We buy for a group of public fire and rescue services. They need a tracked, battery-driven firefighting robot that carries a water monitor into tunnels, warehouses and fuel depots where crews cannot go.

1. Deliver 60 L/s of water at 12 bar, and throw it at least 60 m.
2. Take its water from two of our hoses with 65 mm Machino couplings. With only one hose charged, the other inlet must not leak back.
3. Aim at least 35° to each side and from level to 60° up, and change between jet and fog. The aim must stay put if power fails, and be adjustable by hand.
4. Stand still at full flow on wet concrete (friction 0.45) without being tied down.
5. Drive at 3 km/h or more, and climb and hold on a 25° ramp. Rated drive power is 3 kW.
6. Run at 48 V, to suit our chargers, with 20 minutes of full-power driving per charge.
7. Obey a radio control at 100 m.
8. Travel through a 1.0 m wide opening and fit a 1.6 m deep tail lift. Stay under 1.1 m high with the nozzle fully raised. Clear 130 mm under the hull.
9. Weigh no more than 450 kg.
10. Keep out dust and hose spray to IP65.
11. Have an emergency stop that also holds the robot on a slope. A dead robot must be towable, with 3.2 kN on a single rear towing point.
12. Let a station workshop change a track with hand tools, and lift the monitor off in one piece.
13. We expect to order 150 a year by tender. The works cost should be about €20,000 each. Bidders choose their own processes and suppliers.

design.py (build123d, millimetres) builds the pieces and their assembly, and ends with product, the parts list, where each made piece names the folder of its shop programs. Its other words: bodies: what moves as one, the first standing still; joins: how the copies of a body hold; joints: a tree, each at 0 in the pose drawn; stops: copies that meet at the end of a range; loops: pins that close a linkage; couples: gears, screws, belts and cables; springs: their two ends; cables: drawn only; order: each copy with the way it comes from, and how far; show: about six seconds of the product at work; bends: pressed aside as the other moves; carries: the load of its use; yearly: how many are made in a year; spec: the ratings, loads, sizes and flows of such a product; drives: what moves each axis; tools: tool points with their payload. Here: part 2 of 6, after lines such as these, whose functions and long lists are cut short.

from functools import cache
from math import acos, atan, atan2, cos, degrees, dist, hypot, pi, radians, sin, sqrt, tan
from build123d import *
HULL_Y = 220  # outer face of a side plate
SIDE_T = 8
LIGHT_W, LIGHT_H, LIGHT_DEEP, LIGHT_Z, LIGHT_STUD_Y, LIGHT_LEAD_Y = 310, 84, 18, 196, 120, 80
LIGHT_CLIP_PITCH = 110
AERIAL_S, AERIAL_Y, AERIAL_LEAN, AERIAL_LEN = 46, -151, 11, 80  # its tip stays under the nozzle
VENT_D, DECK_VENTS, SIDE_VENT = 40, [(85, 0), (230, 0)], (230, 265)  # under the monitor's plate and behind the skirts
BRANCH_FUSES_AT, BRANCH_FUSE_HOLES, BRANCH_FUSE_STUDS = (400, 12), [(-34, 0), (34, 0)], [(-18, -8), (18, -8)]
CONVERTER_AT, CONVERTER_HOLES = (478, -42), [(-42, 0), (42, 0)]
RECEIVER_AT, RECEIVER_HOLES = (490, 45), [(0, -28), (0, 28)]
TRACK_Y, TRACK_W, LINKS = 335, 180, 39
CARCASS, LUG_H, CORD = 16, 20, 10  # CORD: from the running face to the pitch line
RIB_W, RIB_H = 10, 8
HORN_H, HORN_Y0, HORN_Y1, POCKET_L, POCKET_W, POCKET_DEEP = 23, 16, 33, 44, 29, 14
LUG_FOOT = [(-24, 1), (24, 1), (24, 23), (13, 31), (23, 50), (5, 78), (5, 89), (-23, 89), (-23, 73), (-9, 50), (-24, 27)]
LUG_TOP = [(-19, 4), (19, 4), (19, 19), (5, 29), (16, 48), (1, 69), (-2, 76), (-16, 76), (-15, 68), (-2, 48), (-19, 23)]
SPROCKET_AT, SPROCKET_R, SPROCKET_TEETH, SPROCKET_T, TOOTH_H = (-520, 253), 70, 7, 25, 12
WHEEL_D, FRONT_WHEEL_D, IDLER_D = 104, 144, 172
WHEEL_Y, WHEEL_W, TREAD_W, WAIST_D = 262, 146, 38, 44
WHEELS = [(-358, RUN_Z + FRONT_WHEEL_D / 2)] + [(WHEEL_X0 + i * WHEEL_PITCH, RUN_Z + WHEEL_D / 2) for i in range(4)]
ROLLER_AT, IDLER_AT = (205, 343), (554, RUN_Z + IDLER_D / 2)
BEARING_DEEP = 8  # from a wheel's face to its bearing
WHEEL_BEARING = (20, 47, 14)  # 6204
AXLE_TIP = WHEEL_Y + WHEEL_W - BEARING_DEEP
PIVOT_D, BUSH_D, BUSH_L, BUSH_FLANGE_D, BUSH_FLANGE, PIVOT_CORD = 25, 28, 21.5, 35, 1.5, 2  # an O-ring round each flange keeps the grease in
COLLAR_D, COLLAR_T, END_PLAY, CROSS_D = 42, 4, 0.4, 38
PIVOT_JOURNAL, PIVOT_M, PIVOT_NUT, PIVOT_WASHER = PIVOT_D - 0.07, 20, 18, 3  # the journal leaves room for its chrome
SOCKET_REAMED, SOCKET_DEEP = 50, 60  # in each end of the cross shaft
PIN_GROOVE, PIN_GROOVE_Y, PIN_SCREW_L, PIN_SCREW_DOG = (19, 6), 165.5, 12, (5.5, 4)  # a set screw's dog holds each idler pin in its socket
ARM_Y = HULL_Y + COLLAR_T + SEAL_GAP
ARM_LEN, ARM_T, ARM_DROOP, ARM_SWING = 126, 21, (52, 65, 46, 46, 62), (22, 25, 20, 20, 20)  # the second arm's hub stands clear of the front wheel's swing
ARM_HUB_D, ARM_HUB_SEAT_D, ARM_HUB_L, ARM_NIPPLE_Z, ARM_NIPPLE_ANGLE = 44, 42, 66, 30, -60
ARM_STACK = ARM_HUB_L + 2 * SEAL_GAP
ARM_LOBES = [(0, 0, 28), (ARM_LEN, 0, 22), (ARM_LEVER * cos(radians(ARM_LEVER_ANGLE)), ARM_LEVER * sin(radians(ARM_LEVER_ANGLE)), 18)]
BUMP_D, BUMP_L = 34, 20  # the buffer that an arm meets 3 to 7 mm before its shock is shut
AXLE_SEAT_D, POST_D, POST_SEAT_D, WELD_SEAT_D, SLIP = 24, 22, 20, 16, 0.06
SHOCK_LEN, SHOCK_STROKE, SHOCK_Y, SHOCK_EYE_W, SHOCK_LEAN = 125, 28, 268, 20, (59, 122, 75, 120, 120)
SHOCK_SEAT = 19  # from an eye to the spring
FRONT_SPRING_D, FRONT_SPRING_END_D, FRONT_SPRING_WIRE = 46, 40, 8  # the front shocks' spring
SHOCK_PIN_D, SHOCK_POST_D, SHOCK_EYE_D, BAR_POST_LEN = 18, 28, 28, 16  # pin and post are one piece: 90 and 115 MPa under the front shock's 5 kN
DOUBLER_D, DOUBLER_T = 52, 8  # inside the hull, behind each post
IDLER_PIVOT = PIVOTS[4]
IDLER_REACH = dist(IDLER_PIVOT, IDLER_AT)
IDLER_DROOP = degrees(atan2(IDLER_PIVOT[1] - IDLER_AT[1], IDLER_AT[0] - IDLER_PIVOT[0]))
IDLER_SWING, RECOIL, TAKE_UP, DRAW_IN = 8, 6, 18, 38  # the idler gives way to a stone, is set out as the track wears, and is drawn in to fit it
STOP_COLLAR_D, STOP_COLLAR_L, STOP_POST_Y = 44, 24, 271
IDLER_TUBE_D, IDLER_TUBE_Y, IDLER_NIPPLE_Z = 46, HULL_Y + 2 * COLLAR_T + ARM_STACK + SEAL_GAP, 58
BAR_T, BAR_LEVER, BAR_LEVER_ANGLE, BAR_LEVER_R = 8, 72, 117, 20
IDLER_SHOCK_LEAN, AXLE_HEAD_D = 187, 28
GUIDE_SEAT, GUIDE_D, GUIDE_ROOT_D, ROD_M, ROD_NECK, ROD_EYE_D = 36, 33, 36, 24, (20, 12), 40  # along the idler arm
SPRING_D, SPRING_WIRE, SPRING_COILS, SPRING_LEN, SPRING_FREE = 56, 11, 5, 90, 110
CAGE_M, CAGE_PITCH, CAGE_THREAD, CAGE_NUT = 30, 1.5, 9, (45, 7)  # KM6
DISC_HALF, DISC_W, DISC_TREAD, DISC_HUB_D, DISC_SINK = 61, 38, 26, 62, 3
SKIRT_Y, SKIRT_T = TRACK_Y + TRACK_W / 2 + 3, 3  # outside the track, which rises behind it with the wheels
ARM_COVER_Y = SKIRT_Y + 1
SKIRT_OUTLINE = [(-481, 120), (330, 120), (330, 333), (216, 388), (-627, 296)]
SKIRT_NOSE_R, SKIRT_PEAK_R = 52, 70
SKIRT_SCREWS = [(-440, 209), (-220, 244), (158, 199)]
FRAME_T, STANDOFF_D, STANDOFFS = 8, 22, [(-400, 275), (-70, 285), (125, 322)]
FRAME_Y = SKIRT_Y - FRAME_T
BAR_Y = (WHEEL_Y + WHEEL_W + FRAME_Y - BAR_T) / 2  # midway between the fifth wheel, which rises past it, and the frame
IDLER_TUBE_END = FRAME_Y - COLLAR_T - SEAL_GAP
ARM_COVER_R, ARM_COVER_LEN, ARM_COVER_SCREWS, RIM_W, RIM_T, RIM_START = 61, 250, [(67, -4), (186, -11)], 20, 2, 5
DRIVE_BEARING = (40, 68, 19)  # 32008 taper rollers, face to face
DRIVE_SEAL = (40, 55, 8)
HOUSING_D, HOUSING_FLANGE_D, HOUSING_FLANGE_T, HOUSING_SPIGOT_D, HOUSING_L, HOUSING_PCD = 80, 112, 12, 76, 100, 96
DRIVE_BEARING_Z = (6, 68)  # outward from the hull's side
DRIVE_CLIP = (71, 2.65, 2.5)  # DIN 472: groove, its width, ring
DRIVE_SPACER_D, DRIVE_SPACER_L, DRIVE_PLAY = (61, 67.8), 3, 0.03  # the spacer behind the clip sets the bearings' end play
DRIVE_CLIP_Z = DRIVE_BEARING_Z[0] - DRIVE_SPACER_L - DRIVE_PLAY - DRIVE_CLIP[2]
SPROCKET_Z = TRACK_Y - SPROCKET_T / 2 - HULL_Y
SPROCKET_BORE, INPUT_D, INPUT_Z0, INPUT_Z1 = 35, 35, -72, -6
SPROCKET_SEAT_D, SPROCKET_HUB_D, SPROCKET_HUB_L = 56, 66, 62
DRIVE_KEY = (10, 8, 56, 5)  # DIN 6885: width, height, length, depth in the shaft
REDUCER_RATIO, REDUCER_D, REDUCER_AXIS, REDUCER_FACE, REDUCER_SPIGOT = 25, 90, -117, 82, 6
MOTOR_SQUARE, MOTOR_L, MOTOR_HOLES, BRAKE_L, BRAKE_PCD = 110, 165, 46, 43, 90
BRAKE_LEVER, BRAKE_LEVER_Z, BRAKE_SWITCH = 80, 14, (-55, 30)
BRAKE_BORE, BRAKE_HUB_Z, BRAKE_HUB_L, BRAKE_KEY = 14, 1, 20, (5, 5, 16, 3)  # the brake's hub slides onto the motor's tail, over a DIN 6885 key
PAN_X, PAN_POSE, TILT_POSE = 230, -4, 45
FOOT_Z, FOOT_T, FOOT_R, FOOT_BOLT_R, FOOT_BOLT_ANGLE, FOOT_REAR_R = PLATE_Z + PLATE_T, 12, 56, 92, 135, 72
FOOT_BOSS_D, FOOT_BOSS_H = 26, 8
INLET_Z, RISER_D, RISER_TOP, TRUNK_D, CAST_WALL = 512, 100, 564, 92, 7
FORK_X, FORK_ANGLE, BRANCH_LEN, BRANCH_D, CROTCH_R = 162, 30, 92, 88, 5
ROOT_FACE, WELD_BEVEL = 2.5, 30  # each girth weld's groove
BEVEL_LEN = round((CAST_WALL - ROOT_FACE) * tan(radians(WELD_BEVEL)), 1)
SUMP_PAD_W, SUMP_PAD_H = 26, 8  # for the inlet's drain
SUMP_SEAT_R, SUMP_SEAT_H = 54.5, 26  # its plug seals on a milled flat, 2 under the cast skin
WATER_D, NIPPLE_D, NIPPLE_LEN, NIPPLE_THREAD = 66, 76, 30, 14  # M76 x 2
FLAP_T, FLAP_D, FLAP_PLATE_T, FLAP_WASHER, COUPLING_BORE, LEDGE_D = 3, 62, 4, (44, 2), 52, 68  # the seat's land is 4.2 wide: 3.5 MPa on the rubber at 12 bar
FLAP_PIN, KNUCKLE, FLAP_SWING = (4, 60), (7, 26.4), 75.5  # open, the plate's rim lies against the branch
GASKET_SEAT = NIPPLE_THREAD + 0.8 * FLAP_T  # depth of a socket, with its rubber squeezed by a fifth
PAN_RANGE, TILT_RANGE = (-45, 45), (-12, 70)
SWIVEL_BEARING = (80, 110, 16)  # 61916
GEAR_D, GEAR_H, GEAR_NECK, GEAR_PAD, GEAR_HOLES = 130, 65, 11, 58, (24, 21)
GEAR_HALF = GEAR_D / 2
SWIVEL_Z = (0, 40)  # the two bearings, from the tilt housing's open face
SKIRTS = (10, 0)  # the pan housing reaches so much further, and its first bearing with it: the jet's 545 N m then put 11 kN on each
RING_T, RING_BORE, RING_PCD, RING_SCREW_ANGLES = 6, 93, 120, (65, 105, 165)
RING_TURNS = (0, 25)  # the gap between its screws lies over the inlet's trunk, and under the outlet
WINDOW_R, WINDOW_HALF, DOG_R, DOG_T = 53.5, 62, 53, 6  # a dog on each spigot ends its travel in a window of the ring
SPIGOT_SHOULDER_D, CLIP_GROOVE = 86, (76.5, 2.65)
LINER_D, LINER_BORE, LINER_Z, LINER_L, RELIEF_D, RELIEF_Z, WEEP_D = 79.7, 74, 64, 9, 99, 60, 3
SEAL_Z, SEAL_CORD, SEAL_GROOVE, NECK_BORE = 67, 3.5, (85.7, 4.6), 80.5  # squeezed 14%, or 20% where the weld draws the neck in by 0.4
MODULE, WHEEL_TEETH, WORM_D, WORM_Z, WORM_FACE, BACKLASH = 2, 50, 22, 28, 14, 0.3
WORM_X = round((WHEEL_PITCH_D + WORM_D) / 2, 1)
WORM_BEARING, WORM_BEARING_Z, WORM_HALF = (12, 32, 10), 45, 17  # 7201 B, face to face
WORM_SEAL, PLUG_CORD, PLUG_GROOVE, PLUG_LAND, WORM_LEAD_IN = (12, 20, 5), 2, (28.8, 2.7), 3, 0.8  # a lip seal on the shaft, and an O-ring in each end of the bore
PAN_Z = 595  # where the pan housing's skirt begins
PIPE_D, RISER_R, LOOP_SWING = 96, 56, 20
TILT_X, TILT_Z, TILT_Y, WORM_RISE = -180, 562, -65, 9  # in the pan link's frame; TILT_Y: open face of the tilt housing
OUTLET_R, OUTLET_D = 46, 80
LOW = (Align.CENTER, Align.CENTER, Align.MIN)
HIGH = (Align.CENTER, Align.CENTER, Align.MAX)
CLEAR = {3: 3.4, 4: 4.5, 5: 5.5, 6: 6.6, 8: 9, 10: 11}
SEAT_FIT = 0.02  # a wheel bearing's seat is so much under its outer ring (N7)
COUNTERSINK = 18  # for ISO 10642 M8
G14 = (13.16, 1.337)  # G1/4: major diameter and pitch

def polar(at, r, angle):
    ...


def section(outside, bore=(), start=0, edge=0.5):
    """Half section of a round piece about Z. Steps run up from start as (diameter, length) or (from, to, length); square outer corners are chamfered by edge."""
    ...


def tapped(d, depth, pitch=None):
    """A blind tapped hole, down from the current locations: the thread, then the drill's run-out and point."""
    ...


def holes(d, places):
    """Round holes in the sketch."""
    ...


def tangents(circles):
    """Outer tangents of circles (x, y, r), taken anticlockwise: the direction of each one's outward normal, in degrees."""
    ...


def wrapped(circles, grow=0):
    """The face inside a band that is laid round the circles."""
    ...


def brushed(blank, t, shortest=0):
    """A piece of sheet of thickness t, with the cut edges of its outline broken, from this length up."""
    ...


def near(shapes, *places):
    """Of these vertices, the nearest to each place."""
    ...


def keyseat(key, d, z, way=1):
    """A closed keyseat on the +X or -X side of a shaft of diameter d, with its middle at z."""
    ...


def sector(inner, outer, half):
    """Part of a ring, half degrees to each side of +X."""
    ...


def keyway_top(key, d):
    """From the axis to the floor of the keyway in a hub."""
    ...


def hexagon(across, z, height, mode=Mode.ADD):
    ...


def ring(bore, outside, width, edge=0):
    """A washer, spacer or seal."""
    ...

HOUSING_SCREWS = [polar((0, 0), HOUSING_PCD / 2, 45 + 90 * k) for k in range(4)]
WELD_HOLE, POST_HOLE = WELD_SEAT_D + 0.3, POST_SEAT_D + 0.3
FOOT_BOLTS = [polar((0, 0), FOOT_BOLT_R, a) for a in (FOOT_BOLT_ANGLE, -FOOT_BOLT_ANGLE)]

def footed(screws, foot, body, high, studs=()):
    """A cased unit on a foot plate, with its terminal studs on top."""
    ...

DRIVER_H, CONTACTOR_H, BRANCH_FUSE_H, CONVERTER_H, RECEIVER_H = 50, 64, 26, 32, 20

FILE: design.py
def make_branch_fuses():
    return footed(BRANCH_FUSE_HOLES, (80, 32), (54, 32), BRANCH_FUSE_H, BRANCH_FUSE_STUDS)


def make_converter():
    return footed(CONVERTER_HOLES, (96, 74), (72, 74), CONVERTER_H)


def make_receiver():
    return footed(RECEIVER_HOLES, (46, 68), (46, 44), RECEIVER_H)


def panel_unit(head, body, neck=22):
    """A unit for one hole in a cover: its head, the threaded neck, and what hangs under it."""
    with BuildPart() as unit:
        revolve(section([*body, (neck, 14), *head], start=-14 - sum(s[-1] for s in body), edge=0.6), axis=Axis.Z)
    return unit.part


def make_stop_button():
    return panel_unit([(30, 8), (20, 8), (40, 8), (40, 30, 5)], [(20, 34)])


def make_isolator():
    with BuildPart() as switch:
        add(panel_unit([(34, 10), (20, 4)], [(20, 38)]))
        with Locations((0, 0, 14)):
            Box(9, 36, 14, align=LOW)
    return switch.part


def make_release_knob():
    """Pulled and turned, it holds both brakes open through two Bowden cables."""
    return panel_unit([(28, 5), (10, 6), (30, 8)], [(16, 12)])


def make_charging_socket():
    return panel_unit([(32, 4), (28, 14)], [(18, 16)])


@cache
def panel_nut(d, high=5):
    with BuildPart() as piece:
        hexagon(d + 5, 0, high)
        Hole(d / 2)
    return piece.part


def make_aerial():
    """Stub on a knuckle, with an M8 x 0.75 neck."""
    with BuildPart() as stub:
        revolve(section([(8, 12), (13, 5), (9, 6)], start=-12), axis=Axis.Z)
        with Locations(Location((0, 0, 11), (0, AERIAL_LEAN, 0))):
            Sphere(5.5)
            Cone(5, 4, AERIAL_LEN - 11, align=LOW)
    return stub.part


def make_light_bar():
    """Along X, shining along Z, with two M6 studs."""
    with BuildPart() as bar:
        with BuildSketch():
            RectangleRounded(LIGHT_W, LIGHT_H, 8)
        extrude(amount=LIGHT_DEEP)
        fillet(bar.edges().group_by(Axis.Z)[-1], 3)
        with Locations(*[(s * LIGHT_W / 4, 0, LIGHT_DEEP) for s in (-1, 1)]):
            Box(LIGHT_W / 2 - 12, LIGHT_H - 12, 3, align=HIGH, mode=Mode.SUBTRACT)
        with Locations(*[(s * LIGHT_W / 4, 0, LIGHT_DEEP + 2) for s in (-1, 1)]):  # each lamp's clips, with their screws
            with GridLocations(LIGHT_CLIP_PITCH, LIGHT_H - 2, 2, 2):
                Box(22, 8, LIGHT_DEEP - 3, align=HIGH)
                Cylinder(2.8, 1.6, align=LOW)
        with Locations((-LIGHT_STUD_Y, 14), (LIGHT_STUD_Y, 14)):
            Cylinder(3, 14, align=HIGH)
    return bar.part


def make_light_lens():
    with BuildPart() as lens:
        Box(LIGHT_W / 2 - 12, LIGHT_H - 12, 3, align=LOW)
    return lens.part


def make_vent():
    """Hooded, with a filter that sheds water; M40 x 1.5. Two low and two high give the 14 cm2 in and out that the batteries' gas needs on charge."""
    with BuildPart() as vent:
        revolve(section([(VENT_D, 16), (50, 3), (44, 8), (60, 9)], [(32, 18), (0, 18)], -16, 1), axis=Axis.Z)
        with Locations((0, 0, 3)):
            with PolarLocations(0, 2, 0, 180):
                Box(50, 26, 8, align=LOW, mode=Mode.SUBTRACT)
    return vent.part


def make_headlamp():
    with BuildPart() as lamp:
        revolve(section([(8, 15), (52, 60, 14), (60, 26)], [(0, 52), (52, 3)], -15), axis=Axis.Z)
    return lamp.part


def make_headlamp_lens():
    with BuildPart() as lens:
        Cylinder(26, 3, align=LOW)
    return lens.part


# ================================================================ track
TRACK_WHEELS = [(*SPROCKET_AT, SPROCKET_R), (*WHEELS[0], FRONT_WHEEL_D / 2), (*IDLER_AT, IDLER_D / 2), (*ROLLER_AT, WHEEL_D / 2)]
TRACK_NORMALS = tangents(TRACK_WHEELS)


def track_places(count):
    """Places at even steps along the pitch line, from where the track meets the sprocket: on the running face, X along it, Z outward."""
    legs = []
    for k, (a, b) in enumerate(zip(TRACK_WHEELS, TRACK_WHEELS[1:] + TRACK_WHEELS[:1])):
        legs.append((radians((TRACK_NORMALS[k] - TRACK_NORMALS[k - 1]) % 360) * (a[2] + CORD), a, TRACK_NORMALS[k - 1], True))
        legs.append((sqrt(dist(a[:2], b[:2]) ** 2 - (a[2] - b[2]) ** 2), a, TRACK_NORMALS[k], False))
    places = []
    for i in range(count):
        s = i * sum(leg[0] for leg in legs) / count
        for length, wheel, normal, arc in legs:
            if s < length:
                break
            s -= length
        normal += degrees(s / (wheel[2] + CORD)) * arc
        at = polar(polar(wheel, wheel[2], normal), s * (not arc), normal + 90)
        places.append(Plane(at, polar((0, 0), 1, normal + 90), polar((0, 0), 1, normal)))
    return places


def track_lug(hand):
    with BuildPart() as lug:
        for z, outline in ((CARCASS - 5, LUG_FOOT), (CARCASS + LUG_H, LUG_TOP)):
            with BuildSketch(Plane.XY.offset(z)):
                Polygon(*[(hand * x, hand * y) for x, y in outline], align=None)
        loft(ruled=True)
    return lug.part


def track_horn():
    with BuildPart() as horn:
        with BuildSketch(Plane.XY.offset(3)):
            Rectangle(26, HORN_Y1 - HORN_Y0)
        with BuildSketch(Plane.XY.offset(-HORN_H)):
            Rectangle(14, 8)
        loft(ruled=True)
    return horn.part


def make_track():
    """Steel-cored rubber track, lying round its wheels in the XY plane."""
    places = track_places(2 * LINKS)
    pockets, cores = places[::2], places[1::2]
    with BuildPart() as track:
        extrude(wrapped(TRACK_WHEELS, CARCASS), TRACK_W / 2, both=True)
        extrude(wrapped(TRACK_WHEELS), TRACK_W / 2, both=True, mode=Mode.SUBTRACT)
        for way in (-1, 1):  # the running face falls away towards both edges
            loft([Pos(Z=way * (TRACK_W / 2 - inset)) * wrapped(TRACK_WHEELS, grow) for inset, grow in ((15, -1), (-1, 9))], ruled=True, mode=Mode.SUBTRACT)
        extrude(wrapped(TRACK_WHEELS, CARCASS + RIB_H) - wrapped(TRACK_WHEELS, CARCASS - 1), RIB_W / 2, both=True)
        left, right, horn = track_lug(1), track_lug(-1), track_horn()
        add([p * left for p in cores] + [p * right for p in pockets])
        add([p * Pos(Y=s * (HORN_Y0 + HORN_Y1) / 2) * horn for p in cores for s in (-1, 1)])
        with Locations(*[p.offset(POCKET_DEEP) for p in pockets]):
            Box(POCKET_L, POCKET_W, POCKET_DEEP + 6, align=HIGH, mode=Mode.SUBTRACT)
    return track.part


# ================================================================ track drive
def make_sprocket():
    with BuildPart() as sprocket:
        with BuildSketch() as outline:
            Circle(SPROCKET_R)
            with PolarLocations(0, SPROCKET_TEETH):
                Polygon((SPROCKET_R - 6, -20), (SPROCKET_R + TOOTH_H, -9), (SPROCKET_R + TOOTH_H, 9), (SPROCKET_R - 6, 20), align=None)
            fillet([v for v in outline.vertices() if hypot(v.X, v.Y) > SPROCKET_R + 1], 5)
            Circle(SPROCKET_SEAT_D / 2, mode=Mode.SUBTRACT)
        extrude(amount=SPROCKET_T)
    return sprocket.part


def make_sprocket_hub():
    with BuildPart() as hub:
        revolve(section([(SPROCKET_SEAT_D - 0.15, SPROCKET_T), (SPROCKET_HUB_D, SPROCKET_HUB_L - SPROCKET_T)], [(SPROCKET_BORE, SPROCKET_HUB_L)]), axis=Axis.Z)
        Box(keyway_top(DRIVE_KEY, SPROCKET_BORE), DRIVE_KEY[0], SPROCKET_HUB_L, align=(Align.MIN, Align.CENTER, Align.MIN), mode=Mode.SUBTRACT)
    return hub.part


def make_drive_housing():
    """z = 0 lies on the hull's side. It reaches in between the track's horns, up to the sprocket. The cups slide in (H7), between its shoulder and a circlip."""
    bore, seal, start = DRIVE_BEARING[1] + SEAT_FIT / 2, DRIVE_SEAL, 1 - SIDE_T
    clip, shoulder = DRIVE_CLIP_Z + DRIVE_CLIP[1], DRIVE_BEARING_Z[1] + DRIVE_BEARING[2]
    with BuildPart() as housing:
        revolve(section([(HOUSING_SPIGOT_D, -start), (HOUSING_FLANGE_D, HOUSING_FLANGE_T), (HOUSING_D, HOUSING_L - HOUSING_FLANGE_T)],
                        [(bore, DRIVE_CLIP_Z - start), DRIVE_CLIP[:2], (bore, shoulder - clip), (60, 3), (48, HOUSING_L - shoulder - 3 - seal[2]), (seal[1], seal[2])], start, 0.8), axis=Axis.Z)
        with Locations(*HOUSING_SCREWS):
            Hole(CLEAR[8] / 2)
    return housing.part


SPROCKET_KEY_Z, INPUT_KEY_Z = SPROCKET_Z + SPROCKET_HUB_L / 2, (INPUT_Z0 + INPUT_Z1) / 2
JOURNAL_D = DRIVE_BEARING[0] + 0.02  # m6


def make_drive_spacer(length=DRIVE_SPACER_L):
    """The shim between the circlip and the inboard cup. It is ground to suit its housing, for 0.02 to 0.05 of end play."""
    return ring(*DRIVE_SPACER_D, length, 0.3)


def make_drive_shaft(journal=JOURNAL_D):
    width = DRIVE_BEARING[2]
    collar = DRIVE_BEARING_Z[0] + width
    with BuildPart() as shaft:
        revolve(section([(INPUT_D - 0.03, INPUT_Z1 - INPUT_Z0), (journal, collar - INPUT_Z1), (47, DRIVE_BEARING_Z[1] - collar),
                         (journal, SPROCKET_Z - DRIVE_BEARING_Z[1]), (SPROCKET_BORE - 0.07, SPROCKET_HUB_L - 0.5)], start=INPUT_Z0, edge=0.6), axis=Axis.Z)
        keyseat(DRIVE_KEY, SPROCKET_BORE, SPROCKET_KEY_Z)
        keyseat(DRIVE_KEY, INPUT_D, INPUT_KEY_Z)
        with Locations((0, 0, SPROCKET_Z + SPROCKET_HUB_L - 0.5)):
            tapped(10, 19)
    return shaft.part


END_WASHER_T = 4


def make_end_washer():
    return ring(CLEAR[10], COLLAR_D, END_WASHER_T)


def make_sprocket_washer():
    return ring(CLEAR[10], 52, END_WASHER_T)


MOTOR_PLANE = Plane((REDUCER_FACE, 0, REDUCER_AXIS), (0, 0, 1), (1, 0, 0))  # on the reducer's input flange
MOTOR_SCREWS = [(x, y) for x in (-MOTOR_HOLES, MOTOR_HOLES) for y in (-MOTOR_HOLES, MOTOR_HOLES)]
BRAKE_SCREWS = [polar((0, 0), BRAKE_PCD / 2, 120 * k) for k in range(3)]


def make_reducer_case():
    """z = 0 lies on the inside of the hull's side; the motor goes on along +X."""
    with BuildPart() as case:
        revolve(section([(REDUCER_D, 60), (HOUSING_FLANGE_D - 2, 12), (DRIVE_BEARING[1] - 0.1, REDUCER_SPIGOT)], start=-72), axis=Axis.Z)
        with Locations((0, 0, REDUCER_AXIS)):
            Box(REDUCER_D + 2, REDUCER_D + 2, REDUCER_D)
        with Locations(MOTOR_PLANE):
            Cylinder(REDUCER_D / 2 - 3, REDUCER_FACE, align=HIGH)
            Box(MOTOR_SQUARE, MOTOR_SQUARE, 14, align=HIGH)
            Cylinder(20, REDUCER_FACE - 15, align=HIGH, mode=Mode.SUBTRACT)
            with Locations((0, 0, -30)):
                Cylinder(28, 10, mode=Mode.SUBTRACT)
            Cylinder(47.5, 4, align=HIGH, mode=Mode.SUBTRACT)
            with Locations(*MOTOR_SCREWS):
                Hole(4, 14)
        revolve(section([(42, 50), (48, 44), (60, 20), (48, 20), (60, SIDE_T)], start=-134, edge=0), axis=Axis.Z, mode=Mode.SUBTRACT)
        with Locations(*HOUSING_SCREWS):
            Hole(4, 12)
    return case.part


def make_reducer_output():
    with BuildPart() as sleeve:
        revolve(section([(41.9, 50), (47.9, 44), (59.9, 19.8), (47.9, 20)], [(0, 133.9 + INPUT_Z0 + SIDE_T - 3), (INPUT_D, -INPUT_Z0 - SIDE_T + 2.9)], -133.9), axis=Axis.Z)
        Box(keyway_top(DRIVE_KEY, INPUT_D), DRIVE_KEY[0], -INPUT_Z0 - SIDE_T, align=(Align.MIN, Align.CENTER, Align.MAX), mode=Mode.SUBTRACT)
    return sleeve.part

def make_reducer_input():
    with BuildPart() as sleeve:
        revolve(section([(39.9, 25.1), (55.9, 9.8), (39.9, 20.1)], [(0, 20), (19, 35)], 22 - REDUCER_FACE), axis=Axis.Z)
        Box(12.3, 6, 40, align=(Align.MIN, Align.CENTER, Align.MAX), mode=Mode.SUBTRACT)
    return sleeve.part


def make_motor_stator():
    with BuildPart() as motor:
        Box(MOTOR_SQUARE, MOTOR_SQUARE, 12, align=LOW)
        with BuildSketch():
            Rectangle(MOTOR_SQUARE, MOTOR_SQUARE)
            with Locations(*[(1.15 * x, 1.15 * y) for x, y in MOTOR_SCREWS]):
                Circle(19, mode=Mode.SUBTRACT)
        extrude(amount=MOTOR_L)
        Cylinder(47.47, 3, align=HIGH)
        revolve(section([(20, 23), (58.6, MOTOR_L - 45), (20, 25)], start=-3, edge=0), axis=Axis.Z, mode=Mode.SUBTRACT)
        with Locations(*MOTOR_SCREWS):
            Hole(CLEAR[8] / 2)
        with Locations(*[(x, y, MOTOR_L) for x, y in BRAKE_SCREWS]):
            Hole(2, 12)
    return motor.part


def make_motor_rotor():
    with BuildPart() as rotor:
        revolve(section([(19, 36), (19.94, 23.1), (58, MOTOR_L - 45.2), (19.94, 25.1), (BRAKE_BORE - SLIP, 24)], start=-39), axis=Axis.Z)
        with Locations((0, 0, -22)):
            Box(12, 6, 28, align=(Align.MIN, Align.CENTER, Align.CENTER))  # its key
        width, height, length, depth = BRAKE_KEY
        with BuildSketch(Plane((BRAKE_BORE / 2 - depth, 0, MOTOR_L + BRAKE_HUB_Z + BRAKE_HUB_L / 2), (0, 0, 1), (1, 0, 0))):  # and the brake's
            SlotOverall(length, width)
        extrude(amount=height)
    return rotor.part


def make_brake_body():
    with BuildPart() as brake:
        revolve(section([(103, BRAKE_L)], [(24.2, 4), (76, 8), (24.2, BRAKE_L - 12)], edge=1), axis=Axis.Z)
        with Locations(*[(x, y, BRAKE_L) for x, y in BRAKE_SCREWS]):
            CounterBoreHole(CLEAR[4] / 2, 4, 11)
        with Locations((-48, 0, BRAKE_LEVER_Z)):  # its hand release
            Box(BRAKE_LEVER - 48, 16, 5, align=(Align.MAX, Align.CENTER, Align.MAX))
        with Locations((BRAKE_SWITCH[0], 0, BRAKE_SWITCH[1])):  # the switch that the lever opens as it lifts
            Box(11, 20, 20)
            Cylinder(2, BRAKE_SWITCH[1] - BRAKE_LEVER_Z - 1, align=HIGH)
    return brake.part


def make_brake_disc():
    """With its hub; it floats on the key, between the brake's two faces."""
    with BuildPart() as disc:
        revolve(section([(24, 3.1), (75, 7.8), (24, 9.1)], [(BRAKE_BORE, BRAKE_HUB_L)], BRAKE_HUB_Z), axis=Axis.Z)
        Box(keyway_top(BRAKE_KEY, BRAKE_BORE), BRAKE_KEY[0], BRAKE_HUB_Z + BRAKE_HUB_L, align=(Align.MIN, Align.CENTER, Align.MIN), mode=Mode.SUBTRACT)
    return disc.part


# ================================================================ suspension
def wheel(d):
    """A double roller that straddles the guide horns."""
    bore, width = WHEEL_BEARING[1] - SEAT_FIT, WHEEL_BEARING[2]
    end = [(d - 20, 4), (64, BEARING_DEEP - 4), (bore, width), (40, 2)]
    with BuildPart() as roller:
        revolve(section([(d, TREAD_W), (WAIST_D, WHEEL_W - 2 * TREAD_W), (d, TREAD_W)], [*end, (32, WHEEL_W - 2 * (BEARING_DEEP + width + 2)), *end[::-1]], edge=0.8), axis=Axis.Z)
    return roller.part


def make_road_wheel():
    return wheel(WHEEL_D)


def make_front_wheel():
    return wheel(FRONT_WHEEL_D)


def make_wheel_spacer():
    """Between the inner rings."""
    return ring(21, 27, WHEEL_W - 2 * (BEARING_DEEP + WHEEL_BEARING[2]), 0.4)


HUB_CAP_T = 7


def make_hub_cap():
    with BuildPart() as cap:
        revolve(section([(28, 2), (44, HUB_CAP_T - 2)], [(CLEAR[10], HUB_CAP_T)], edge=0.8), axis=Axis.Z)
    return cap.part


def axle(seat, root):
    """A stub axle whose shoulder lies root from the centre line."""
    collar = WHEEL_Y + BEARING_DEEP - root
    tip = AXLE_TIP - root - 0.4
    with BuildPart() as stub:
        revolve(section([seat, (32, collar - 4), (28, 4), (WHEEL_BEARING[0] - 0.02, tip - collar)], start=-seat[1]), axis=Axis.Z)
        with Locations((0, 0, tip)):
            tapped(10, 21)
    return stub.part


def make_wheel_axle():
    return axle((AXLE_SEAT_D - SLIP, ARM_T - 0.5), ARM_Y + ARM_T)


def make_roller_axle():
    return axle((WELD_SEAT_D, SIDE_T + 5), HULL_Y)


def make_road_arm(t=ARM_T):
    """Pivot at the origin, axle along X; faced on both sides."""
    with BuildPart() as arm:
        with BuildSketch():
            add(wrapped(ARM_LOBES))
            for d, lobe in zip((ARM_HUB_SEAT_D, AXLE_SEAT_D, POST_SEAT_D), ARM_LOBES):
                holes(d, [lobe[:2]])
        extrude(amount=t)
        chamfer([e for e in arm.edges().filter_by(GeomType.CIRCLE) if e.is_closed], 0.5)
    return arm.part


def bush_bore(bore, length):
    """The steps of a bore for two bushes, with a lead-in at each end."""
    mouth = BUSH_D + 1
    return [(mouth, bore, (mouth - bore) / 2), (bore, length - mouth + bore), (bore, mouth, (mouth - bore) / 2)]


def make_arm_hub(bore=BUSH_D):
    """Welded into the arm, and then bored. It sets the bushes 47 apart, with grease between them: 400 N on the wheel put 840 N on the outer one."""
    with BuildPart() as hub:
        revolve(section([(ARM_HUB_SEAT_D - SLIP, ARM_T), (ARM_HUB_D, ARM_HUB_L - ARM_T)], bush_bore(bore, ARM_HUB_L)), axis=Axis.Z)
        with Locations(radial(ARM_HUB_D / 2, 0, ARM_NIPPLE_Z)):
            Hole(3, ARM_HUB_D / 2)  # M6 for the grease nipple
    return hub.part


PIVOT_STUB = SIDE_T + PIVOT_WASHER + PIVOT_NUT + 4


def make_pivot_pin(journal=PIVOT_JOURNAL):
    """Hard-chromed, and bolted through the side plate, so that it can be changed; M20."""
    with BuildPart() as pin:
        revolve(section([(PIVOT_M, PIVOT_STUB - SIDE_T - 1), (16.4, 5), (PIVOT_M, SIDE_T - 4), (COLLAR_D, COLLAR_T), (journal, ARM_STACK)], start=-PIVOT_STUB), axis=Axis.Z)
        with Locations((0, 0, COLLAR_T + ARM_STACK)):
            tapped(10, 19)
    return pin.part


def post(seat, *steps):
    """A round post with an M8 hole in its end."""
    with BuildPart() as piece:
        revolve(section([seat, *steps], start=-seat[1]), axis=Axis.Z)
        with Locations((0, 0, sum(length for _, length in steps))):
            tapped(8, 16)
    return piece.part


def shock_post(seat, length):
    """Stainless; it ends in the pin of a shock's eye, which a washer and screw only keep on."""
    return post(seat, (SHOCK_POST_D, length), (SHOCK_PIN_D - 0.06, SHOCK_EYE_W))


POST_Y = SHOCK_Y - SHOCK_EYE_W / 2
ARM_POST_LEN = POST_Y - ARM_Y - ARM_T


def make_hull_post():
    return shock_post((POST_SEAT_D, SIDE_T + DOUBLER_T + 3), POST_Y - HULL_Y)


def make_arm_post():
    return shock_post((POST_SEAT_D - SLIP, ARM_T - 0.5), ARM_POST_LEN)


def make_bar_post():
    return shock_post((POST_SEAT_D, BAR_T - 0.5), BAR_POST_LEN)


def make_frame_post():
    return shock_post((POST_SEAT_D, FRAME_T - 0.5), BAR_POST_LEN + FRAME_Y - BAR_Y)


def plain_post(end):
    """Welded into a side plate; it ends so far from the centre line."""
    with BuildPart() as piece:
        revolve(section([(WELD_SEAT_D, SIDE_T + 5), (POST_D, end - HULL_Y)], start=-SIDE_T - 5), axis=Axis.Z)
    return piece.part


def make_bump_post():
    return plain_post(ARM_Y + ARM_T)


def make_bump_rubber():
    """At its free size: it is stretched onto its post."""
    return ring(POST_D - 0.4, BUMP_D, BUMP_L, 1)


def make_standoff():
    return post((WELD_SEAT_D, SIDE_T + 5), (STANDOFF_D, FRAME_Y - HULL_Y))


def shock_eye(z):
    with Locations(Location((0, 0, z), (90, 0, 0))):
        Cylinder(SHOCK_EYE_D / 2, SHOCK_EYE_W - 0.2)
        Cylinder(SHOCK_PIN_D / 2, SHOCK_EYE_W, mode=Mode.SUBTRACT)


def make_shock_body():
    with BuildPart() as body:
        revolve(section([(14, SHOCK_SEAT - 12), (38, 4), (22, 55)], start=8), axis=Axis.Z)
        revolve(section([(16, SHOCK_STROKE + 8), (8.1, 12)], start=SHOCK_SEAT + 7, edge=0), axis=Axis.Z, mode=Mode.SUBTRACT)
        shock_eye(0)
    return body.part


def make_shock_rod():
    piston = SHOCK_SEAT + 7 + SHOCK_STROKE
    with BuildPart() as rod:
        revolve(section([(15.9, 8), (8, SHOCK_LEN - SHOCK_SEAT - piston - 8), (38, 4), (14, SHOCK_SEAT - 12)], start=piston), axis=Axis.Z)
        shock_eye(SHOCK_LEN)
    return rod.part


def make_shock_spring():
    return ring(24, 38, SHOCK_LEN - 2 * SHOCK_SEAT)


def make_front_shock_spring():
    """Wider and heavier, for the track's tension; its end coils are drawn in to fit the same seats. Drawn as its envelope"""
    end, body, wire = FRONT_SPRING_END_D, FRONT_SPRING_D, FRONT_SPRING_WIRE
    outside, bore = ([(end - less, body - less, 2 * wire), (body - less, SHOCK_LEN - 2 * SHOCK_SEAT - 4 * wire), (body - less, end - less, 2 * wire)] for less in (0, 2 * wire))
    with BuildPart() as spring:
        revolve(section(outside, bore, edge=0), axis=Axis.Z)
    return spring.part


# ================================================================ idler arm and tensioner
IDLER_TUBE_LEN = IDLER_TUBE_END - IDLER_TUBE_Y
BAR_POST = polar(IDLER_PIVOT, BAR_LEVER, BAR_LEVER_ANGLE - IDLER_DROOP)
FRAME_POST = polar(BAR_POST, SHOCK_LEN, IDLER_SHOCK_LEAN)
GUIDE_ROOT = IDLER_TUBE_D / 2 - 6
GUIDE_FLOOR, SEAT_T = GUIDE_ROOT + 5, 5
CAGE_R = GUIDE_SEAT + SPRING_LEN + SEAT_T
GUIDE_END = CAGE_R + CAGE_THREAD
NUT_R = GUIDE_END + RECOIL + SEAT_T
ROD_START, ROD_THREAD, ROD_END = GUIDE_FLOOR + DRAW_IN + 2, NUT_R - TAKE_UP - 5, IDLER_REACH - ROD_EYE_D / 2 + 5
EYE_HALF = DISC_HALF - DISC_W + DISC_SINK


def make_cross_shaft():
    """Welded into both side plates from inside."""
    with BuildPart() as shaft:
        revolve(section([(CROSS_D, 2 * HULL_Y)], start=-HULL_Y, edge=0.8), axis=Axis.Z)
        with Locations(*[Plane((0, 0, s * HULL_Y), z_dir=(0, 0, s)) for s in (-1, 1)]):
            Hole(PIVOT_D / 2 - 0.25, SOCKET_DEEP)
            Hole(PIVOT_D / 2, SOCKET_REAMED)
            Cone(PIVOT_D / 2, PIVOT_D / 2 + 0.8, 0.8, align=HIGH, mode=Mode.SUBTRACT)
        with Locations(*[radial(CROSS_D / 2, -90, s * PIN_GROOVE_Y) for s in (-1, 1)]):
            Hole(4, CROSS_D / 2)  # M8
    return shaft.part


def make_idler_pin(journal=PIVOT_JOURNAL):
    """Hard-chromed; carries the fifth road arm and the idler arm. It stands on the floor of the cross shaft's socket, held there by its groove, and is screwed to the skirt's frame."""
    nose, tip = SOCKET_DEEP - SOCKET_REAMED + 2, PIN_GROOVE_Y - PIN_GROOVE[1] / 2 - HULL_Y + SOCKET_DEEP
    with BuildPart() as pin:
        revolve(section([(PIVOT_D - 2, tip), PIN_GROOVE, (PIVOT_D - 2, nose - tip - PIN_GROOVE[1]), (journal, FRAME_Y - HULL_Y + SOCKET_DEEP - nose)], start=-SOCKET_DEEP, edge=0.4), axis=Axis.Z)
        with Locations((0, 0, FRAME_Y - HULL_Y)):
            tapped(8, 15)
    return pin.part


def make_pin_screw():
    """ISO 4028; its dog is tightened onto the groove's floor."""
    with BuildPart() as screw:
        revolve(section([PIN_SCREW_DOG, (8, PIN_SCREW_L - PIN_SCREW_DOG[1])], start=-PIN_SCREW_L, edge=0.4), axis=Axis.Z)
        hexagon(4, -5, 5, Mode.SUBTRACT)
    return screw.part


def make_shaft_spacer():
    """The stainless face that a bush's flange and its O-ring run on."""
    return ring(PIVOT_D + 0.3, COLLAR_D, COLLAR_T)


def make_idler_tube(bore=BUSH_D):
    """Bored to size after the bar and the guide are welded on."""
    with BuildPart() as tube:
        revolve(section([(IDLER_TUBE_D, IDLER_TUBE_LEN)], bush_bore(bore, IDLER_TUBE_LEN)), axis=Axis.Z)
        with Locations(Plane((GUIDE_ROOT, 0, TRACK_Y - IDLER_TUBE_Y), z_dir=(1, 0, 0))):
            Cylinder(GUIDE_ROOT_D / 2, 10, align=LOW, mode=Mode.SUBTRACT)
        with Locations(radial(IDLER_TUBE_D / 2, 180, IDLER_NIPPLE_Z)):
            Hole(3, IDLER_TUBE_D / 2)  # M6 for the grease nipple
    return tube.part


def make_spring_guide():
    """Along the arm from its pivot: the spring's seat, and the bore that guides the rod. A nut on its end cages the spring, and the end stops the recoil."""
    with BuildPart() as guide:
        revolve(section([(GUIDE_ROOT_D - 0.2, GUIDE_SEAT - GUIDE_ROOT - 5), (SPRING_D, 5), (GUIDE_D, CAGE_R - GUIDE_SEAT), (CAGE_M - 2.2, 2.5), (CAGE_M, CAGE_THREAD - 2.5)],
                        [(0, GUIDE_FLOOR - GUIDE_ROOT), (ROD_M + 0.25, GUIDE_END - GUIDE_FLOOR)], GUIDE_ROOT), axis=Axis.Z)
    return guide.part


def make_tension_rod():
    """Along the arm from its pivot, with an M24 thread; the nuts go on before the eye is welded to its neck."""
    with BuildPart() as rod:
        revolve(section([(ROD_M, ROD_END - ROD_NECK[1] - ROD_START), ROD_NECK], start=ROD_START, edge=0.8), axis=Axis.Z)
    return rod.part


def make_rod_eye():
    with BuildPart() as eye:
        revolve(section([(28, 5), (ROD_EYE_D, 2 * EYE_HALF - 10), (28, 5)], [(20, 2 * EYE_HALF)], -EYE_HALF), axis=Axis.Z)
        with Locations(Plane((5 - ROD_EYE_D / 2, 0, 0), z_dir=(-1, 0, 0))):
            Cylinder((ROD_NECK[0] + 0.25) / 2, 10, align=LOW, mode=Mode.SUBTRACT)
    return eye.part


def make_tension_spring():
    return ring(SPRING_D - 2 * SPRING_WIRE, SPRING_D, SPRING_LEN)


def make_spring_seat():
    return ring(GUIDE_D + 0.5, SPRING_D, SEAT_T)


def make_cage_nut():
    with BuildPart() as piece:
        revolve(section([CAGE_NUT], [(CAGE_M, CAGE_NUT[1])]), axis=Axis.Z)
        with PolarLocations(CAGE_NUT[0] / 2, 4):
            Box(4, 5, CAGE_NUT[1], align=LOW, mode=Mode.SUBTRACT)
    return piece.part


def make_spring_cup():
    """Reaches over the cage's nut: the rod's nuts set the track's tension against it, whatever the spring's load."""
    with BuildPart() as cup:
        revolve(section([(SPRING_D - 1, NUT_R - CAGE_R)], [(CAGE_NUT[0] + 2, NUT_R - CAGE_R - SEAT_T), (ROD_M + 1, SEAT_T)], CAGE_R), axis=Axis.Z)
    return cup.part


IDLER_AXLE_Y = TRACK_Y - DISC_HALF + DISC_SINK


def make_idler_axle():
    """Its head slides in the bar's slot."""
    shank_len = 2 * (DISC_HALF - DISC_SINK)
    with BuildPart() as stub:
        revolve(section([(19.97, shank_len - 0.4), (AXLE_HEAD_D, BAR_Y + BAR_T - 1 - IDLER_AXLE_Y - shank_len)], start=0.4), axis=Axis.Z)
        with Locations(Plane((0, 0, 0.4), z_dir=(0, 0, -1))):
            tapped(10, 21)
    return stub.part


def make_stop_collar():
    """Clamps the idler's bearings, and meets the stop post when the arm is right up."""
    with BuildPart() as collar:
        revolve(section([(28, 4), (STOP_COLLAR_D, STOP_COLLAR_L - 4)], [(10.2, STOP_COLLAR_L)], edge=0.8), axis=Axis.Z)
    return collar.part


def make_stop_post():
    return plain_post(STOP_POST_Y)


def make_idler_disc():
    bore, width = WHEEL_BEARING[1] - SEAT_FIT, WHEEL_BEARING[2]
    with BuildPart() as disc:
        revolve(section([(DISC_HUB_D, DISC_W - DISC_TREAD), (IDLER_D, DISC_TREAD)],
                        [(bore, DISC_SINK + width), (40, DISC_W - 2 * (DISC_SINK + width)), (bore, width), (IDLER_D - 24, DISC_SINK)], edge=0.8), axis=Axis.Z)
        with PolarLocations(52, 6):
            Hole(12.5)
    return disc.part


def make_disc_spacer():
    return ring(21, 27, DISC_W - 2 * (DISC_SINK + WHEEL_BEARING[2]), 0.4)


def make_idler_bar():
    """Pivot at the origin; guides the idler's axle, and carries the cover and the shock's post. It is welded from inboard, and overhangs the tube's outer seal."""
    lever = polar((0, 0), BAR_LEVER, BAR_LEVER_ANGLE)
    with BuildPart() as bar:
        with BuildSketch():
            add(wrapped([(0, 0, 33), (IDLER_REACH + TAKE_UP, 0, 25)]))
            add(wrapped([(0, 0, 26), (*lever, BAR_LEVER_R)]))
            holes(IDLER_TUBE_D + 0.3, [(0, 0)])
            holes(POST_HOLE, [lever])
            holes(WELD_HOLE, ARM_COVER_SCREWS)
            with Locations((IDLER_REACH + (TAKE_UP - DRAW_IN) / 2, 0)):
                SlotCenterToCenter(TAKE_UP + DRAW_IN, AXLE_HEAD_D + 0.3, mode=Mode.SUBTRACT)
        extrude(amount=BAR_T)
    return bar.part


def make_cover_boss():
    """Welded into the bar; holds the cover outside the skirt's frame."""
    seat, high = BAR_T - 0.5, ARM_COVER_Y - BAR_Y - BAR_T
    with BuildPart() as piece:
        revolve(section([(WELD_SEAT_D, seat), (POST_D, high)], [(8, seat + high)], -seat), axis=Axis.Z)  # M8
    return piece.part


def arm_cover_blank():
    with BuildPart() as plate:
        with BuildSketch():
            with Locations((ARM_COVER_LEN / 2, 0)):
                SlotCenterToCenter(ARM_COVER_LEN, 2 * ARM_COVER_R)
            holes(CLEAR[8], ARM_COVER_SCREWS)
        extrude(amount=SKIRT_T)
    return plate.part


def make_arm_cover():
    return brushed(arm_cover_blank(), SKIRT_T)


RIM_WRAP = 150


def make_arm_cover_rim():
    """Runs along the cover's upper edge and round its end."""
    centre, inner = (ARM_COVER_LEN, 0), ARM_COVER_R - RIM_T
    with BuildPart() as rim:
        with BuildSketch():
            with BuildLine():
                Polyline((ARM_COVER_LEN, ARM_COVER_R), (RIM_START, ARM_COVER_R), (RIM_START, inner), (ARM_COVER_LEN, inner))
                for r in (ARM_COVER_R, inner):
                    CenterArc(centre, r, 90, -RIM_WRAP)
                Line(polar(centre, inner, 90 - RIM_WRAP), polar(centre, ARM_COVER_R, 90 - RIM_WRAP))
            make_face()
        extrude(amount=RIM_W)
    return rim.part


def skirt_blank():
    with BuildPart() as skirt:
        with BuildSketch() as outline:
            Polygon(*SKIRT_OUTLINE, align=None)
            fillet(near(outline.vertices(), SKIRT_OUTLINE[4]), SKIRT_NOSE_R)
            fillet(near(outline.vertices(), SKIRT_OUTLINE[3]), SKIRT_PEAK_R)
            fillet(near(outline.vertices(), SKIRT_OUTLINE[0], SKIRT_OUTLINE[2]), 8)
            with Locations(Location(IDLER_PIVOT, 0)):
                Circle(ARM_COVER_R + 5, mode=Mode.SUBTRACT)
                Polygon((0, 0), (5, -100), (60, -100), (60, 90), (20, 60), align=None, mode=Mode.SUBTRACT)
            holes(CLEAR[8], SKIRT_SCREWS)
        extrude(amount=SKIRT_T)
    return skirt.part


def make_skirt():
    return brushed(skirt_blank(), SKIRT_T)


FRAME_SCREWS = STANDOFFS + [IDLER_PIVOT]


def skirt_frame(hand):
    """Ties the idler pin's end to the standoffs behind the skirt, and anchors the idler arm's shock."""
    x, z = IDLER_PIVOT
    outline = [(-462, 188), (-190, 222), (120, 222), (140, 176), (x + 22, 176), (x + 22, z + 18), (140, 346), (100, 346), (60, 308), (-425, 296)]
    with BuildPart() as frame:
        with BuildSketch() as sketch:
            Polygon(*outline, align=None)
            fillet(sketch.vertices(), 12)
            holes(8, SKIRT_SCREWS)  # M8
            holes(POST_HOLE, [FRAME_POST])
        extrude(amount=FRAME_T)
        with Locations(*[Plane((x, z, FRAME_T * (hand < 0)), z_dir=(0, 0, -hand)) for x, z in FRAME_SCREWS]):
            CounterSinkHole(CLEAR[8] / 2, COUNTERSINK / 2, counter_sink_angle=90)
    return frame.part


def make_left_frame():
    return skirt_frame(-1)


def make_right_frame():
    return skirt_frame(1)


# ================================================================ monitor: inlet
def make_foot():
    with BuildPart() as foot:
        with BuildSketch() as outline:
            Circle(FOOT_R)
            for at in [*FOOT_BOLTS, (FOOT_REAR_R, 0)]:
                add(wrapped([(0, 0, 30), (*at, 17)]))
            holes(CLEAR[10], FOOT_BOLTS)
            holes(8, [(FOOT_REAR_R, 0)])  # M8
        extrude(amount=FOOT_T)
    return foot.part


def make_foot_boss():
    """Raises the seat of a foot bolt."""
    return ring(CLEAR[10], FOOT_BOSS_D, FOOT_BOSS_H, 1)


INLET_FLOOR = FOOT_Z + FOOT_T - INLET_Z
DRAFT = tan(radians(2))
BRANCHES = [Plane((FORK_X, 0, 0), (0, 0, 1), (cos(radians(a)), sin(radians(a)), 0)) for a in (-FORK_ANGLE, FORK_ANGLE)]
RISER_MOUTH = RISER_D - 2 * (RISER_TOP - INLET_Z) * DRAFT
SUMP_Z = INLET_FLOOR + CAST_WALL + G14[0] / 2
SUMP_SEAT = Plane((-SUMP_SEAT_R, 0, SUMP_Z), (0, 1, 0), (-1, 0, 0))  # the lowest place of the waterway


def inlet_form(wall, past=0):
    """The inlet's outside, or with a wall its waterway, which runs past each open end."""
    top = RISER_TOP - INLET_Z
    with BuildPart() as form:
        low = -INLET_FLOOR - wall
        revolve(section([(RISER_D - 2 * wall - 2 * low * DRAFT, RISER_D - 2 * wall, low), (RISER_D - 2 * wall, RISER_D - 2 * wall - 2 * (top + past) * DRAFT, top + past)], start=-low, edge=0), axis=Axis.Z)
        if wall:
            fillet(form.edges().group_by(Axis.Z)[0], 6)
        with Locations(Plane.YZ):
            Cylinder(TRUNK_D / 2 - wall - 0.5, FORK_X, align=LOW)
        with Locations((FORK_X, 0, 0)):
            Sphere(TRUNK_D / 2 - wall + 0.5, rotation=(0, 0, 90))
        with Locations(*BRANCHES):
            Cone(TRUNK_D / 2 - wall - 1, BRANCH_D / 2 - wall, BRANCH_LEN, align=LOW)
            if past:
                with Locations((0, 0, BRANCH_LEN)):
                    Cylinder(BRANCH_D / 2 - wall, past, align=LOW)
    return form.part


def inlet_outside():
    with BuildPart() as body:
        add(inlet_form(0))
        fillet([e for e in body.edges().filter_by(GeomType.BSPLINE) if e.length > TRUNK_D / 2], CROTCH_R)
        with BuildSketch(Plane.XY.offset(TRUNK_D / 2 - 20)):  # the pad for the rating plate
            with Locations((FORK_X - 5, 0)):
                RectangleRounded(110, 70, 10)
        extrude(amount=21.5, taper=20)
        with BuildSketch(mode=Mode.PRIVATE) as pad:
            with Locations((-RISER_D / 2, 0)):
                RectangleRounded(2 * SUMP_PAD_H, SUMP_PAD_W + 6, 3)
        extrude(pad.sketch, -INLET_FLOOR, dir=(0, 0, -1), taper=2)
        extrude(pad.sketch, 10, taper=6)
    return bevelled(bevelled(body.part, [b.offset(BRANCH_LEN) for b in BRANCHES], BRANCH_D), [Plane.XY.offset(RISER_TOP - INLET_Z)], RISER_MOUTH)


def make_inlet_body():
    outside = inlet_outside()
    with BuildPart() as body:
        add(outside)
        add(inlet_form(CAST_WALL, 2), mode=Mode.SUBTRACT)
        with Locations((-SUMP_SEAT_R, 0, INLET_FLOOR)):
            Box(SUMP_PAD_H, 2 * SUMP_PAD_W, SUMP_SEAT_H, align=(Align.MAX, Align.CENTER, Align.MIN), mode=Mode.SUBTRACT)
        with Locations(SUMP_SEAT):
            Hole(G14[0] / 2, 22)
    return body.part


GUSSET_H, GUSSET_L, GUSSET_T = 80, 26, 8


def make_gusset():
    with BuildPart() as gusset:
        with BuildSketch():
            top = RISER_D / 2 - (GUSSET_H + INLET_FLOOR) * DRAFT
            Polygon((RISER_D / 2 + INLET_FLOOR * DRAFT, 0), (RISER_D / 2 + GUSSET_L, 0), (top + 6, GUSSET_H), (top, GUSSET_H), (RISER_D / 2, -INLET_FLOOR), align=None)
        extrude(amount=GUSSET_T / 2, both=True)
    return gusset.part


def weld_end(d):
    """The first step of a turned piece that is butt-welded to a pipe of diameter d."""
    return d - 2 * (CAST_WALL - ROOT_FACE), d, BEVEL_LEN


def make_nipple():
    """Welded to the outlet's end; M76 x 2."""
    with BuildPart() as nipple:
        revolve(section([weld_end(OUTLET_D), (OUTLET_D, NIPPLE_LEN - 4 - BEVEL_LEN), (NIPPLE_D - 3, 4), (NIPPLE_D, NIPPLE_THREAD)], [(WATER_D, NIPPLE_LEN + NIPPLE_THREAD)], edge=0.6), axis=Axis.Z)
    return nipple.part


SEAT_Z, GASKET_Z = NIPPLE_LEN + NIPPLE_THREAD, NIPPLE_LEN - GASKET_SEAT
FLAP_Z = NIPPLE_LEN - NIPPLE_THREAD - FLAP_T
FLAP_HINGE = Plane((FLAP_D / 2, 0, FLAP_Z - FLAP_PLATE_T - KNUCKLE[0] / 2), (1, 0, 0), (0, -1, 0))  # on top, so that the flap hangs shut


def make_inlet_socket():
    """Welded to a branch; M76 x 2. Behind the thin ledge that carries the gasket, its bore gives the flap room to swing."""
    chamber = BRANCH_D - 2 * CAST_WALL
    with BuildPart() as socket:
        revolve(section([weld_end(BRANCH_D), (BRANCH_D, NIPPLE_LEN - BEVEL_LEN)], [(chamber, GASKET_Z - 5), (chamber, LEDGE_D, 3), (LEDGE_D, 2), (NIPPLE_D, GASKET_SEAT)], edge=0.6), axis=Axis.Z)
        with Locations(FLAP_HINGE):
            Cylinder(FLAP_PIN[0] / 2, BRANCH_D, mode=Mode.SUBTRACT)
    return socket.part


def make_coupling():
    """Machino 65 male half, with its release ring."""
    with BuildPart() as coupling:
        revolve(section([(NIPPLE_D, NIPPLE_THREAD - 3), (NIPPLE_D - 3, 3), (86, 30), (68, 3), (88, 7), (68, 2), (73, 24), (64, 2), (69, 24), (69, 66, 4)], [(COUPLING_BORE, 96 + NIPPLE_THREAD)], -NIPPLE_THREAD, 0.8), axis=Axis.Z)
        with Locations((0, 0, 36.5)):
            with PolarLocations(44, 2):
                Box(8, 10, 8, mode=Mode.SUBTRACT)
    return coupling.part


def make_flap():
    """The check flap's facing, of sheet with two plies of fabric; it shuts on the coupling's end."""
    return ring(5, FLAP_D, FLAP_T)


def make_flap_plate():
    """Backs the whole facing; its knuckle is welded on behind the tail."""
    with BuildPart() as plate:
        with BuildSketch():
            Circle(FLAP_D / 2)
            Rectangle(FLAP_D / 2 + 0.5, KNUCKLE[1] - 8, align=(Align.MIN, Align.CENTER))
            holes(5, [(0, 0)])  # M5
        extrude(amount=FLAP_PLATE_T)
    return plate.part


def make_flap_knuckle():
    """Loose on its pin, so that the flap finds its seat."""
    return ring(FLAP_PIN[0] + 0.3, *KNUCKLE, 0.3)


def make_flap_washer():
    return ring(CLEAR[5], *FLAP_WASHER)


def make_flap_pin():
    """ISO 2338"""
    with BuildPart() as pin:
        revolve(section([FLAP_PIN], edge=0.4), axis=Axis.Z)
    return pin.part


def make_inlet_gasket():
    return ring(LEDGE_D, NIPPLE_D - 1, FLAP_T)


def make_nozzle_gasket():
    return ring(WATER_D, NIPPLE_D - 1, FLAP_T)


# ================================================================ monitor: swivels; what differs is listed for pan, then for tilt
WORM_PLANE = Plane((WORM_X, 0, WORM_Z), (1, 0, 0), (0, 1, 0))
WORM_SCREWS = [(x, y) for x in (-GEAR_HOLES[0], GEAR_HOLES[0]) for y in (-GEAR_HOLES[1], GEAR_HOLES[1])]
PAD_X = WORM_X + GEAR_PAD / 2
WORM_SEAT_D, SWIVEL_SEAT_D = WORM_BEARING[1] - SEAT_FIT / 2, SWIVEL_BEARING[1] + 2 * SEAT_FIT  # M7, G7
# Two steel set screws in each wheel, which the proximity switch sees where it doesn't see bronze, mark the ends of the travel.
MARK_D, MARK_L, MARK_R, SWITCH_GAP, TILT_FLOOR = 6, 12, 54, 1, -10
MARK_ANGLES = [[gap * 360 / WHEEL_TEETH for gap in gaps] for gaps in ((19, 31), (22, 33))]  # in tooth gaps that never meet the worm; each wheel has all four holes

SWITCH_ANGLES = (180 + PAN_POSE, MARK_ANGLES[1][0] + TILT_POSE - TILT_FLOOR)  # the marks pass at 43 degrees to each side, and at 69 up and 10 down
SWITCH_SINK = GEAR_HALF - MARK_R - SWITCH_GAP
GUARD_SCREWS = [(38, WORM_Z - 18), (38, WORM_Z + 18)]
RING_SCREWS = [polar((0, 0), RING_PCD / 2, s * a) for s in (-1, 1) for a in RING_SCREW_ANGLES]
DOG_HALVES = [WINDOW_HALF - (high - low) / 2 for low, high in (PAN_RANGE, TILT_RANGE)]
DOG_TURNS = (RING_TURNS[0] + sum(PAN_RANGE) / 2 - PAN_POSE, RING_TURNS[1] + sum(TILT_RANGE) / 2 - TILT_POSE)
WHEEL_HUB, CLIP_Z = SWIVEL_Z[0] + SWIVEL_BEARING[2], SWIVEL_Z[1] + SWIVEL_BEARING[2]
SWIVEL_KEY_Z = (WHEEL_HUB + SWIVEL_Z[1]) / 2
WEEP_Z = (CLIP_Z + RELIEF_Z) / 2
CHAMBER_DRAIN_Z = [WHEEL_HUB - skirt + 4 for skirt in SKIRTS]  # the lowest place of each worm's chamber


def radial(r, angle, z):
    """A plane r from the Z axis, facing away from it."""
    return Plane((*polar((0, 0), r, angle), z), (0, 0, 1), polar((0, 0), 1, angle))


def ring_screws(i):
    return [Vector(*at).rotate(Axis.Z, RING_TURNS[i]) - (0, 0, SKIRTS[i]) for at in RING_SCREWS]


def gear_housing(i):
    """Open towards -Z; the worm lies along Y. It is finished before it is welded in: near the seam there is only the O-ring's groove and a wide bore."""
    top, groove = GEAR_H + GEAR_NECK, SEAL_Z - SEAL_GROOVE[1] / 2
    with BuildPart() as housing:
        with BuildSketch():
            Rectangle(PAD_X, GEAR_D, align=(Align.MIN, Align.CENTER))
        extrude(amount=GEAR_H)
        revolve(section([(GEAR_D, SKIRTS[i] + GEAR_H), (PIPE_D, GEAR_NECK - BEVEL_LEN), (PIPE_D, weld_end(PIPE_D)[0], BEVEL_LEN)], start=-SKIRTS[i], edge=0), axis=Axis.Z)
        revolve(section([(SWIVEL_SEAT_D + 2, SWIVEL_SEAT_D, 1), (SWIVEL_SEAT_D, SKIRTS[i] + CLIP_Z - 1), (RELIEF_D, RELIEF_Z - CLIP_Z), (NECK_BORE + 2, NECK_BORE, 1), (NECK_BORE, groove - RELIEF_Z - 1),
                         SEAL_GROOVE, (NECK_BORE, top - groove - SEAL_GROOVE[1])], start=-SKIRTS[i], edge=0), axis=Axis.Z, mode=Mode.SUBTRACT)
        with Locations(WORM_PLANE):
            Cylinder(WORM_SEAT_D / 2, 2 * GEAR_HALF, mode=Mode.SUBTRACT)
        with Locations(*[Plane((WORM_X, s * GEAR_HALF, WORM_Z), z_dir=(0, s, 0)) for s in (-1, 1)]):
            Cone(WORM_SEAT_D / 2, WORM_SEAT_D / 2 + WORM_LEAD_IN, WORM_LEAD_IN, align=HIGH, mode=Mode.SUBTRACT)
        with Locations(*[Plane((WORM_X + x, s * GEAR_HALF, WORM_Z + z), z_dir=(0, s, 0)) for s in (-1, 1) for x, z in WORM_SCREWS]):
            tapped(4, 9)
        with Locations(*[Plane(at, z_dir=(0, 0, -1)) for at in ring_screws(i)]):
            tapped(5, 11.5)
        for y, z in GUARD_SCREWS * i:
            with Locations(Plane((PAD_X, y, z), z_dir=(1, 0, 0))):
                tapped(4, 7)
        for at in STEADY_HOLES * (not i):
            with Locations(Plane(at, z_dir=(0, -1, 0))):
                tapped(4, 6.5)
        with Locations(radial(GEAR_HALF, 180, CHAMBER_DRAIN_Z[i])):
            Hole(3, 12)  # M6 for the drain valve
        with Locations(Plane((PAD_X, 0, WORM_Z), z_dir=(1, 0, 0))):
            Hole(3, GEAR_PAD / 2)  # M6 for the grease nipple
        with Locations(radial(GEAR_HALF, SWITCH_ANGLES[i], WORM_Z)):
            Hole(4, 12)  # M8 x 1 for the proximity switch
        with Locations(radial(GEAR_HALF, 180, WEEP_Z)):
            Hole(WEEP_D / 2, GEAR_HALF - RELIEF_D / 2 + 1)  # what passes the seal runs out ahead of the bearings
    return housing.part


def make_pan_housing():
    return gear_housing(0)


def make_gear_housing():
    return gear_housing(1)


def make_seal_liner():
    """The face that the O-ring runs on, behind a 20 degree lead-in; pressed onto the spigot's nose with sealant, and held there by the water."""
    with BuildPart() as liner:
        revolve(section([(LINER_D, LINER_L - 2), (LINER_D, LINER_D - 1.5, 2)], [(LINER_BORE, LINER_L)], edge=0.3), axis=Axis.Z)
    return liner.part


def make_swivel_ring():
    """Closes the housing and takes the water's 6 kN off the first bearing; the ends of its window are the swivel's stops."""
    window = sector(RING_BORE / 2 - 1, WINDOW_R, WINDOW_HALF)
    with BuildPart() as piece:
        with BuildSketch():
            Circle(GEAR_HALF)
            Circle(RING_BORE / 2, mode=Mode.SUBTRACT)
            add(window, mode=Mode.SUBTRACT)
            holes(CLEAR[5], RING_SCREWS)
        extrude(amount=RING_T)
    return piece.part


def stop_dog(i):
    """Welded to a spigot's shoulder before its seats are finished."""
    outline = sector(SPIGOT_SHOULDER_D / 2, DOG_R, DOG_HALVES[i])
    with BuildPart() as dog:
        extrude(outline, DOG_T)
    return dog.part


def make_pan_dog():
    return stop_dog(0)


def make_tilt_dog():
    return stop_dog(1)


SPIGOT_PIPES = ((PIPE_D, PAN_Z - RISER_TOP), (OUTLET_D, -TILT_Y - OUTLET_R))  # the pipe that each is welded to, and how far from z = 0
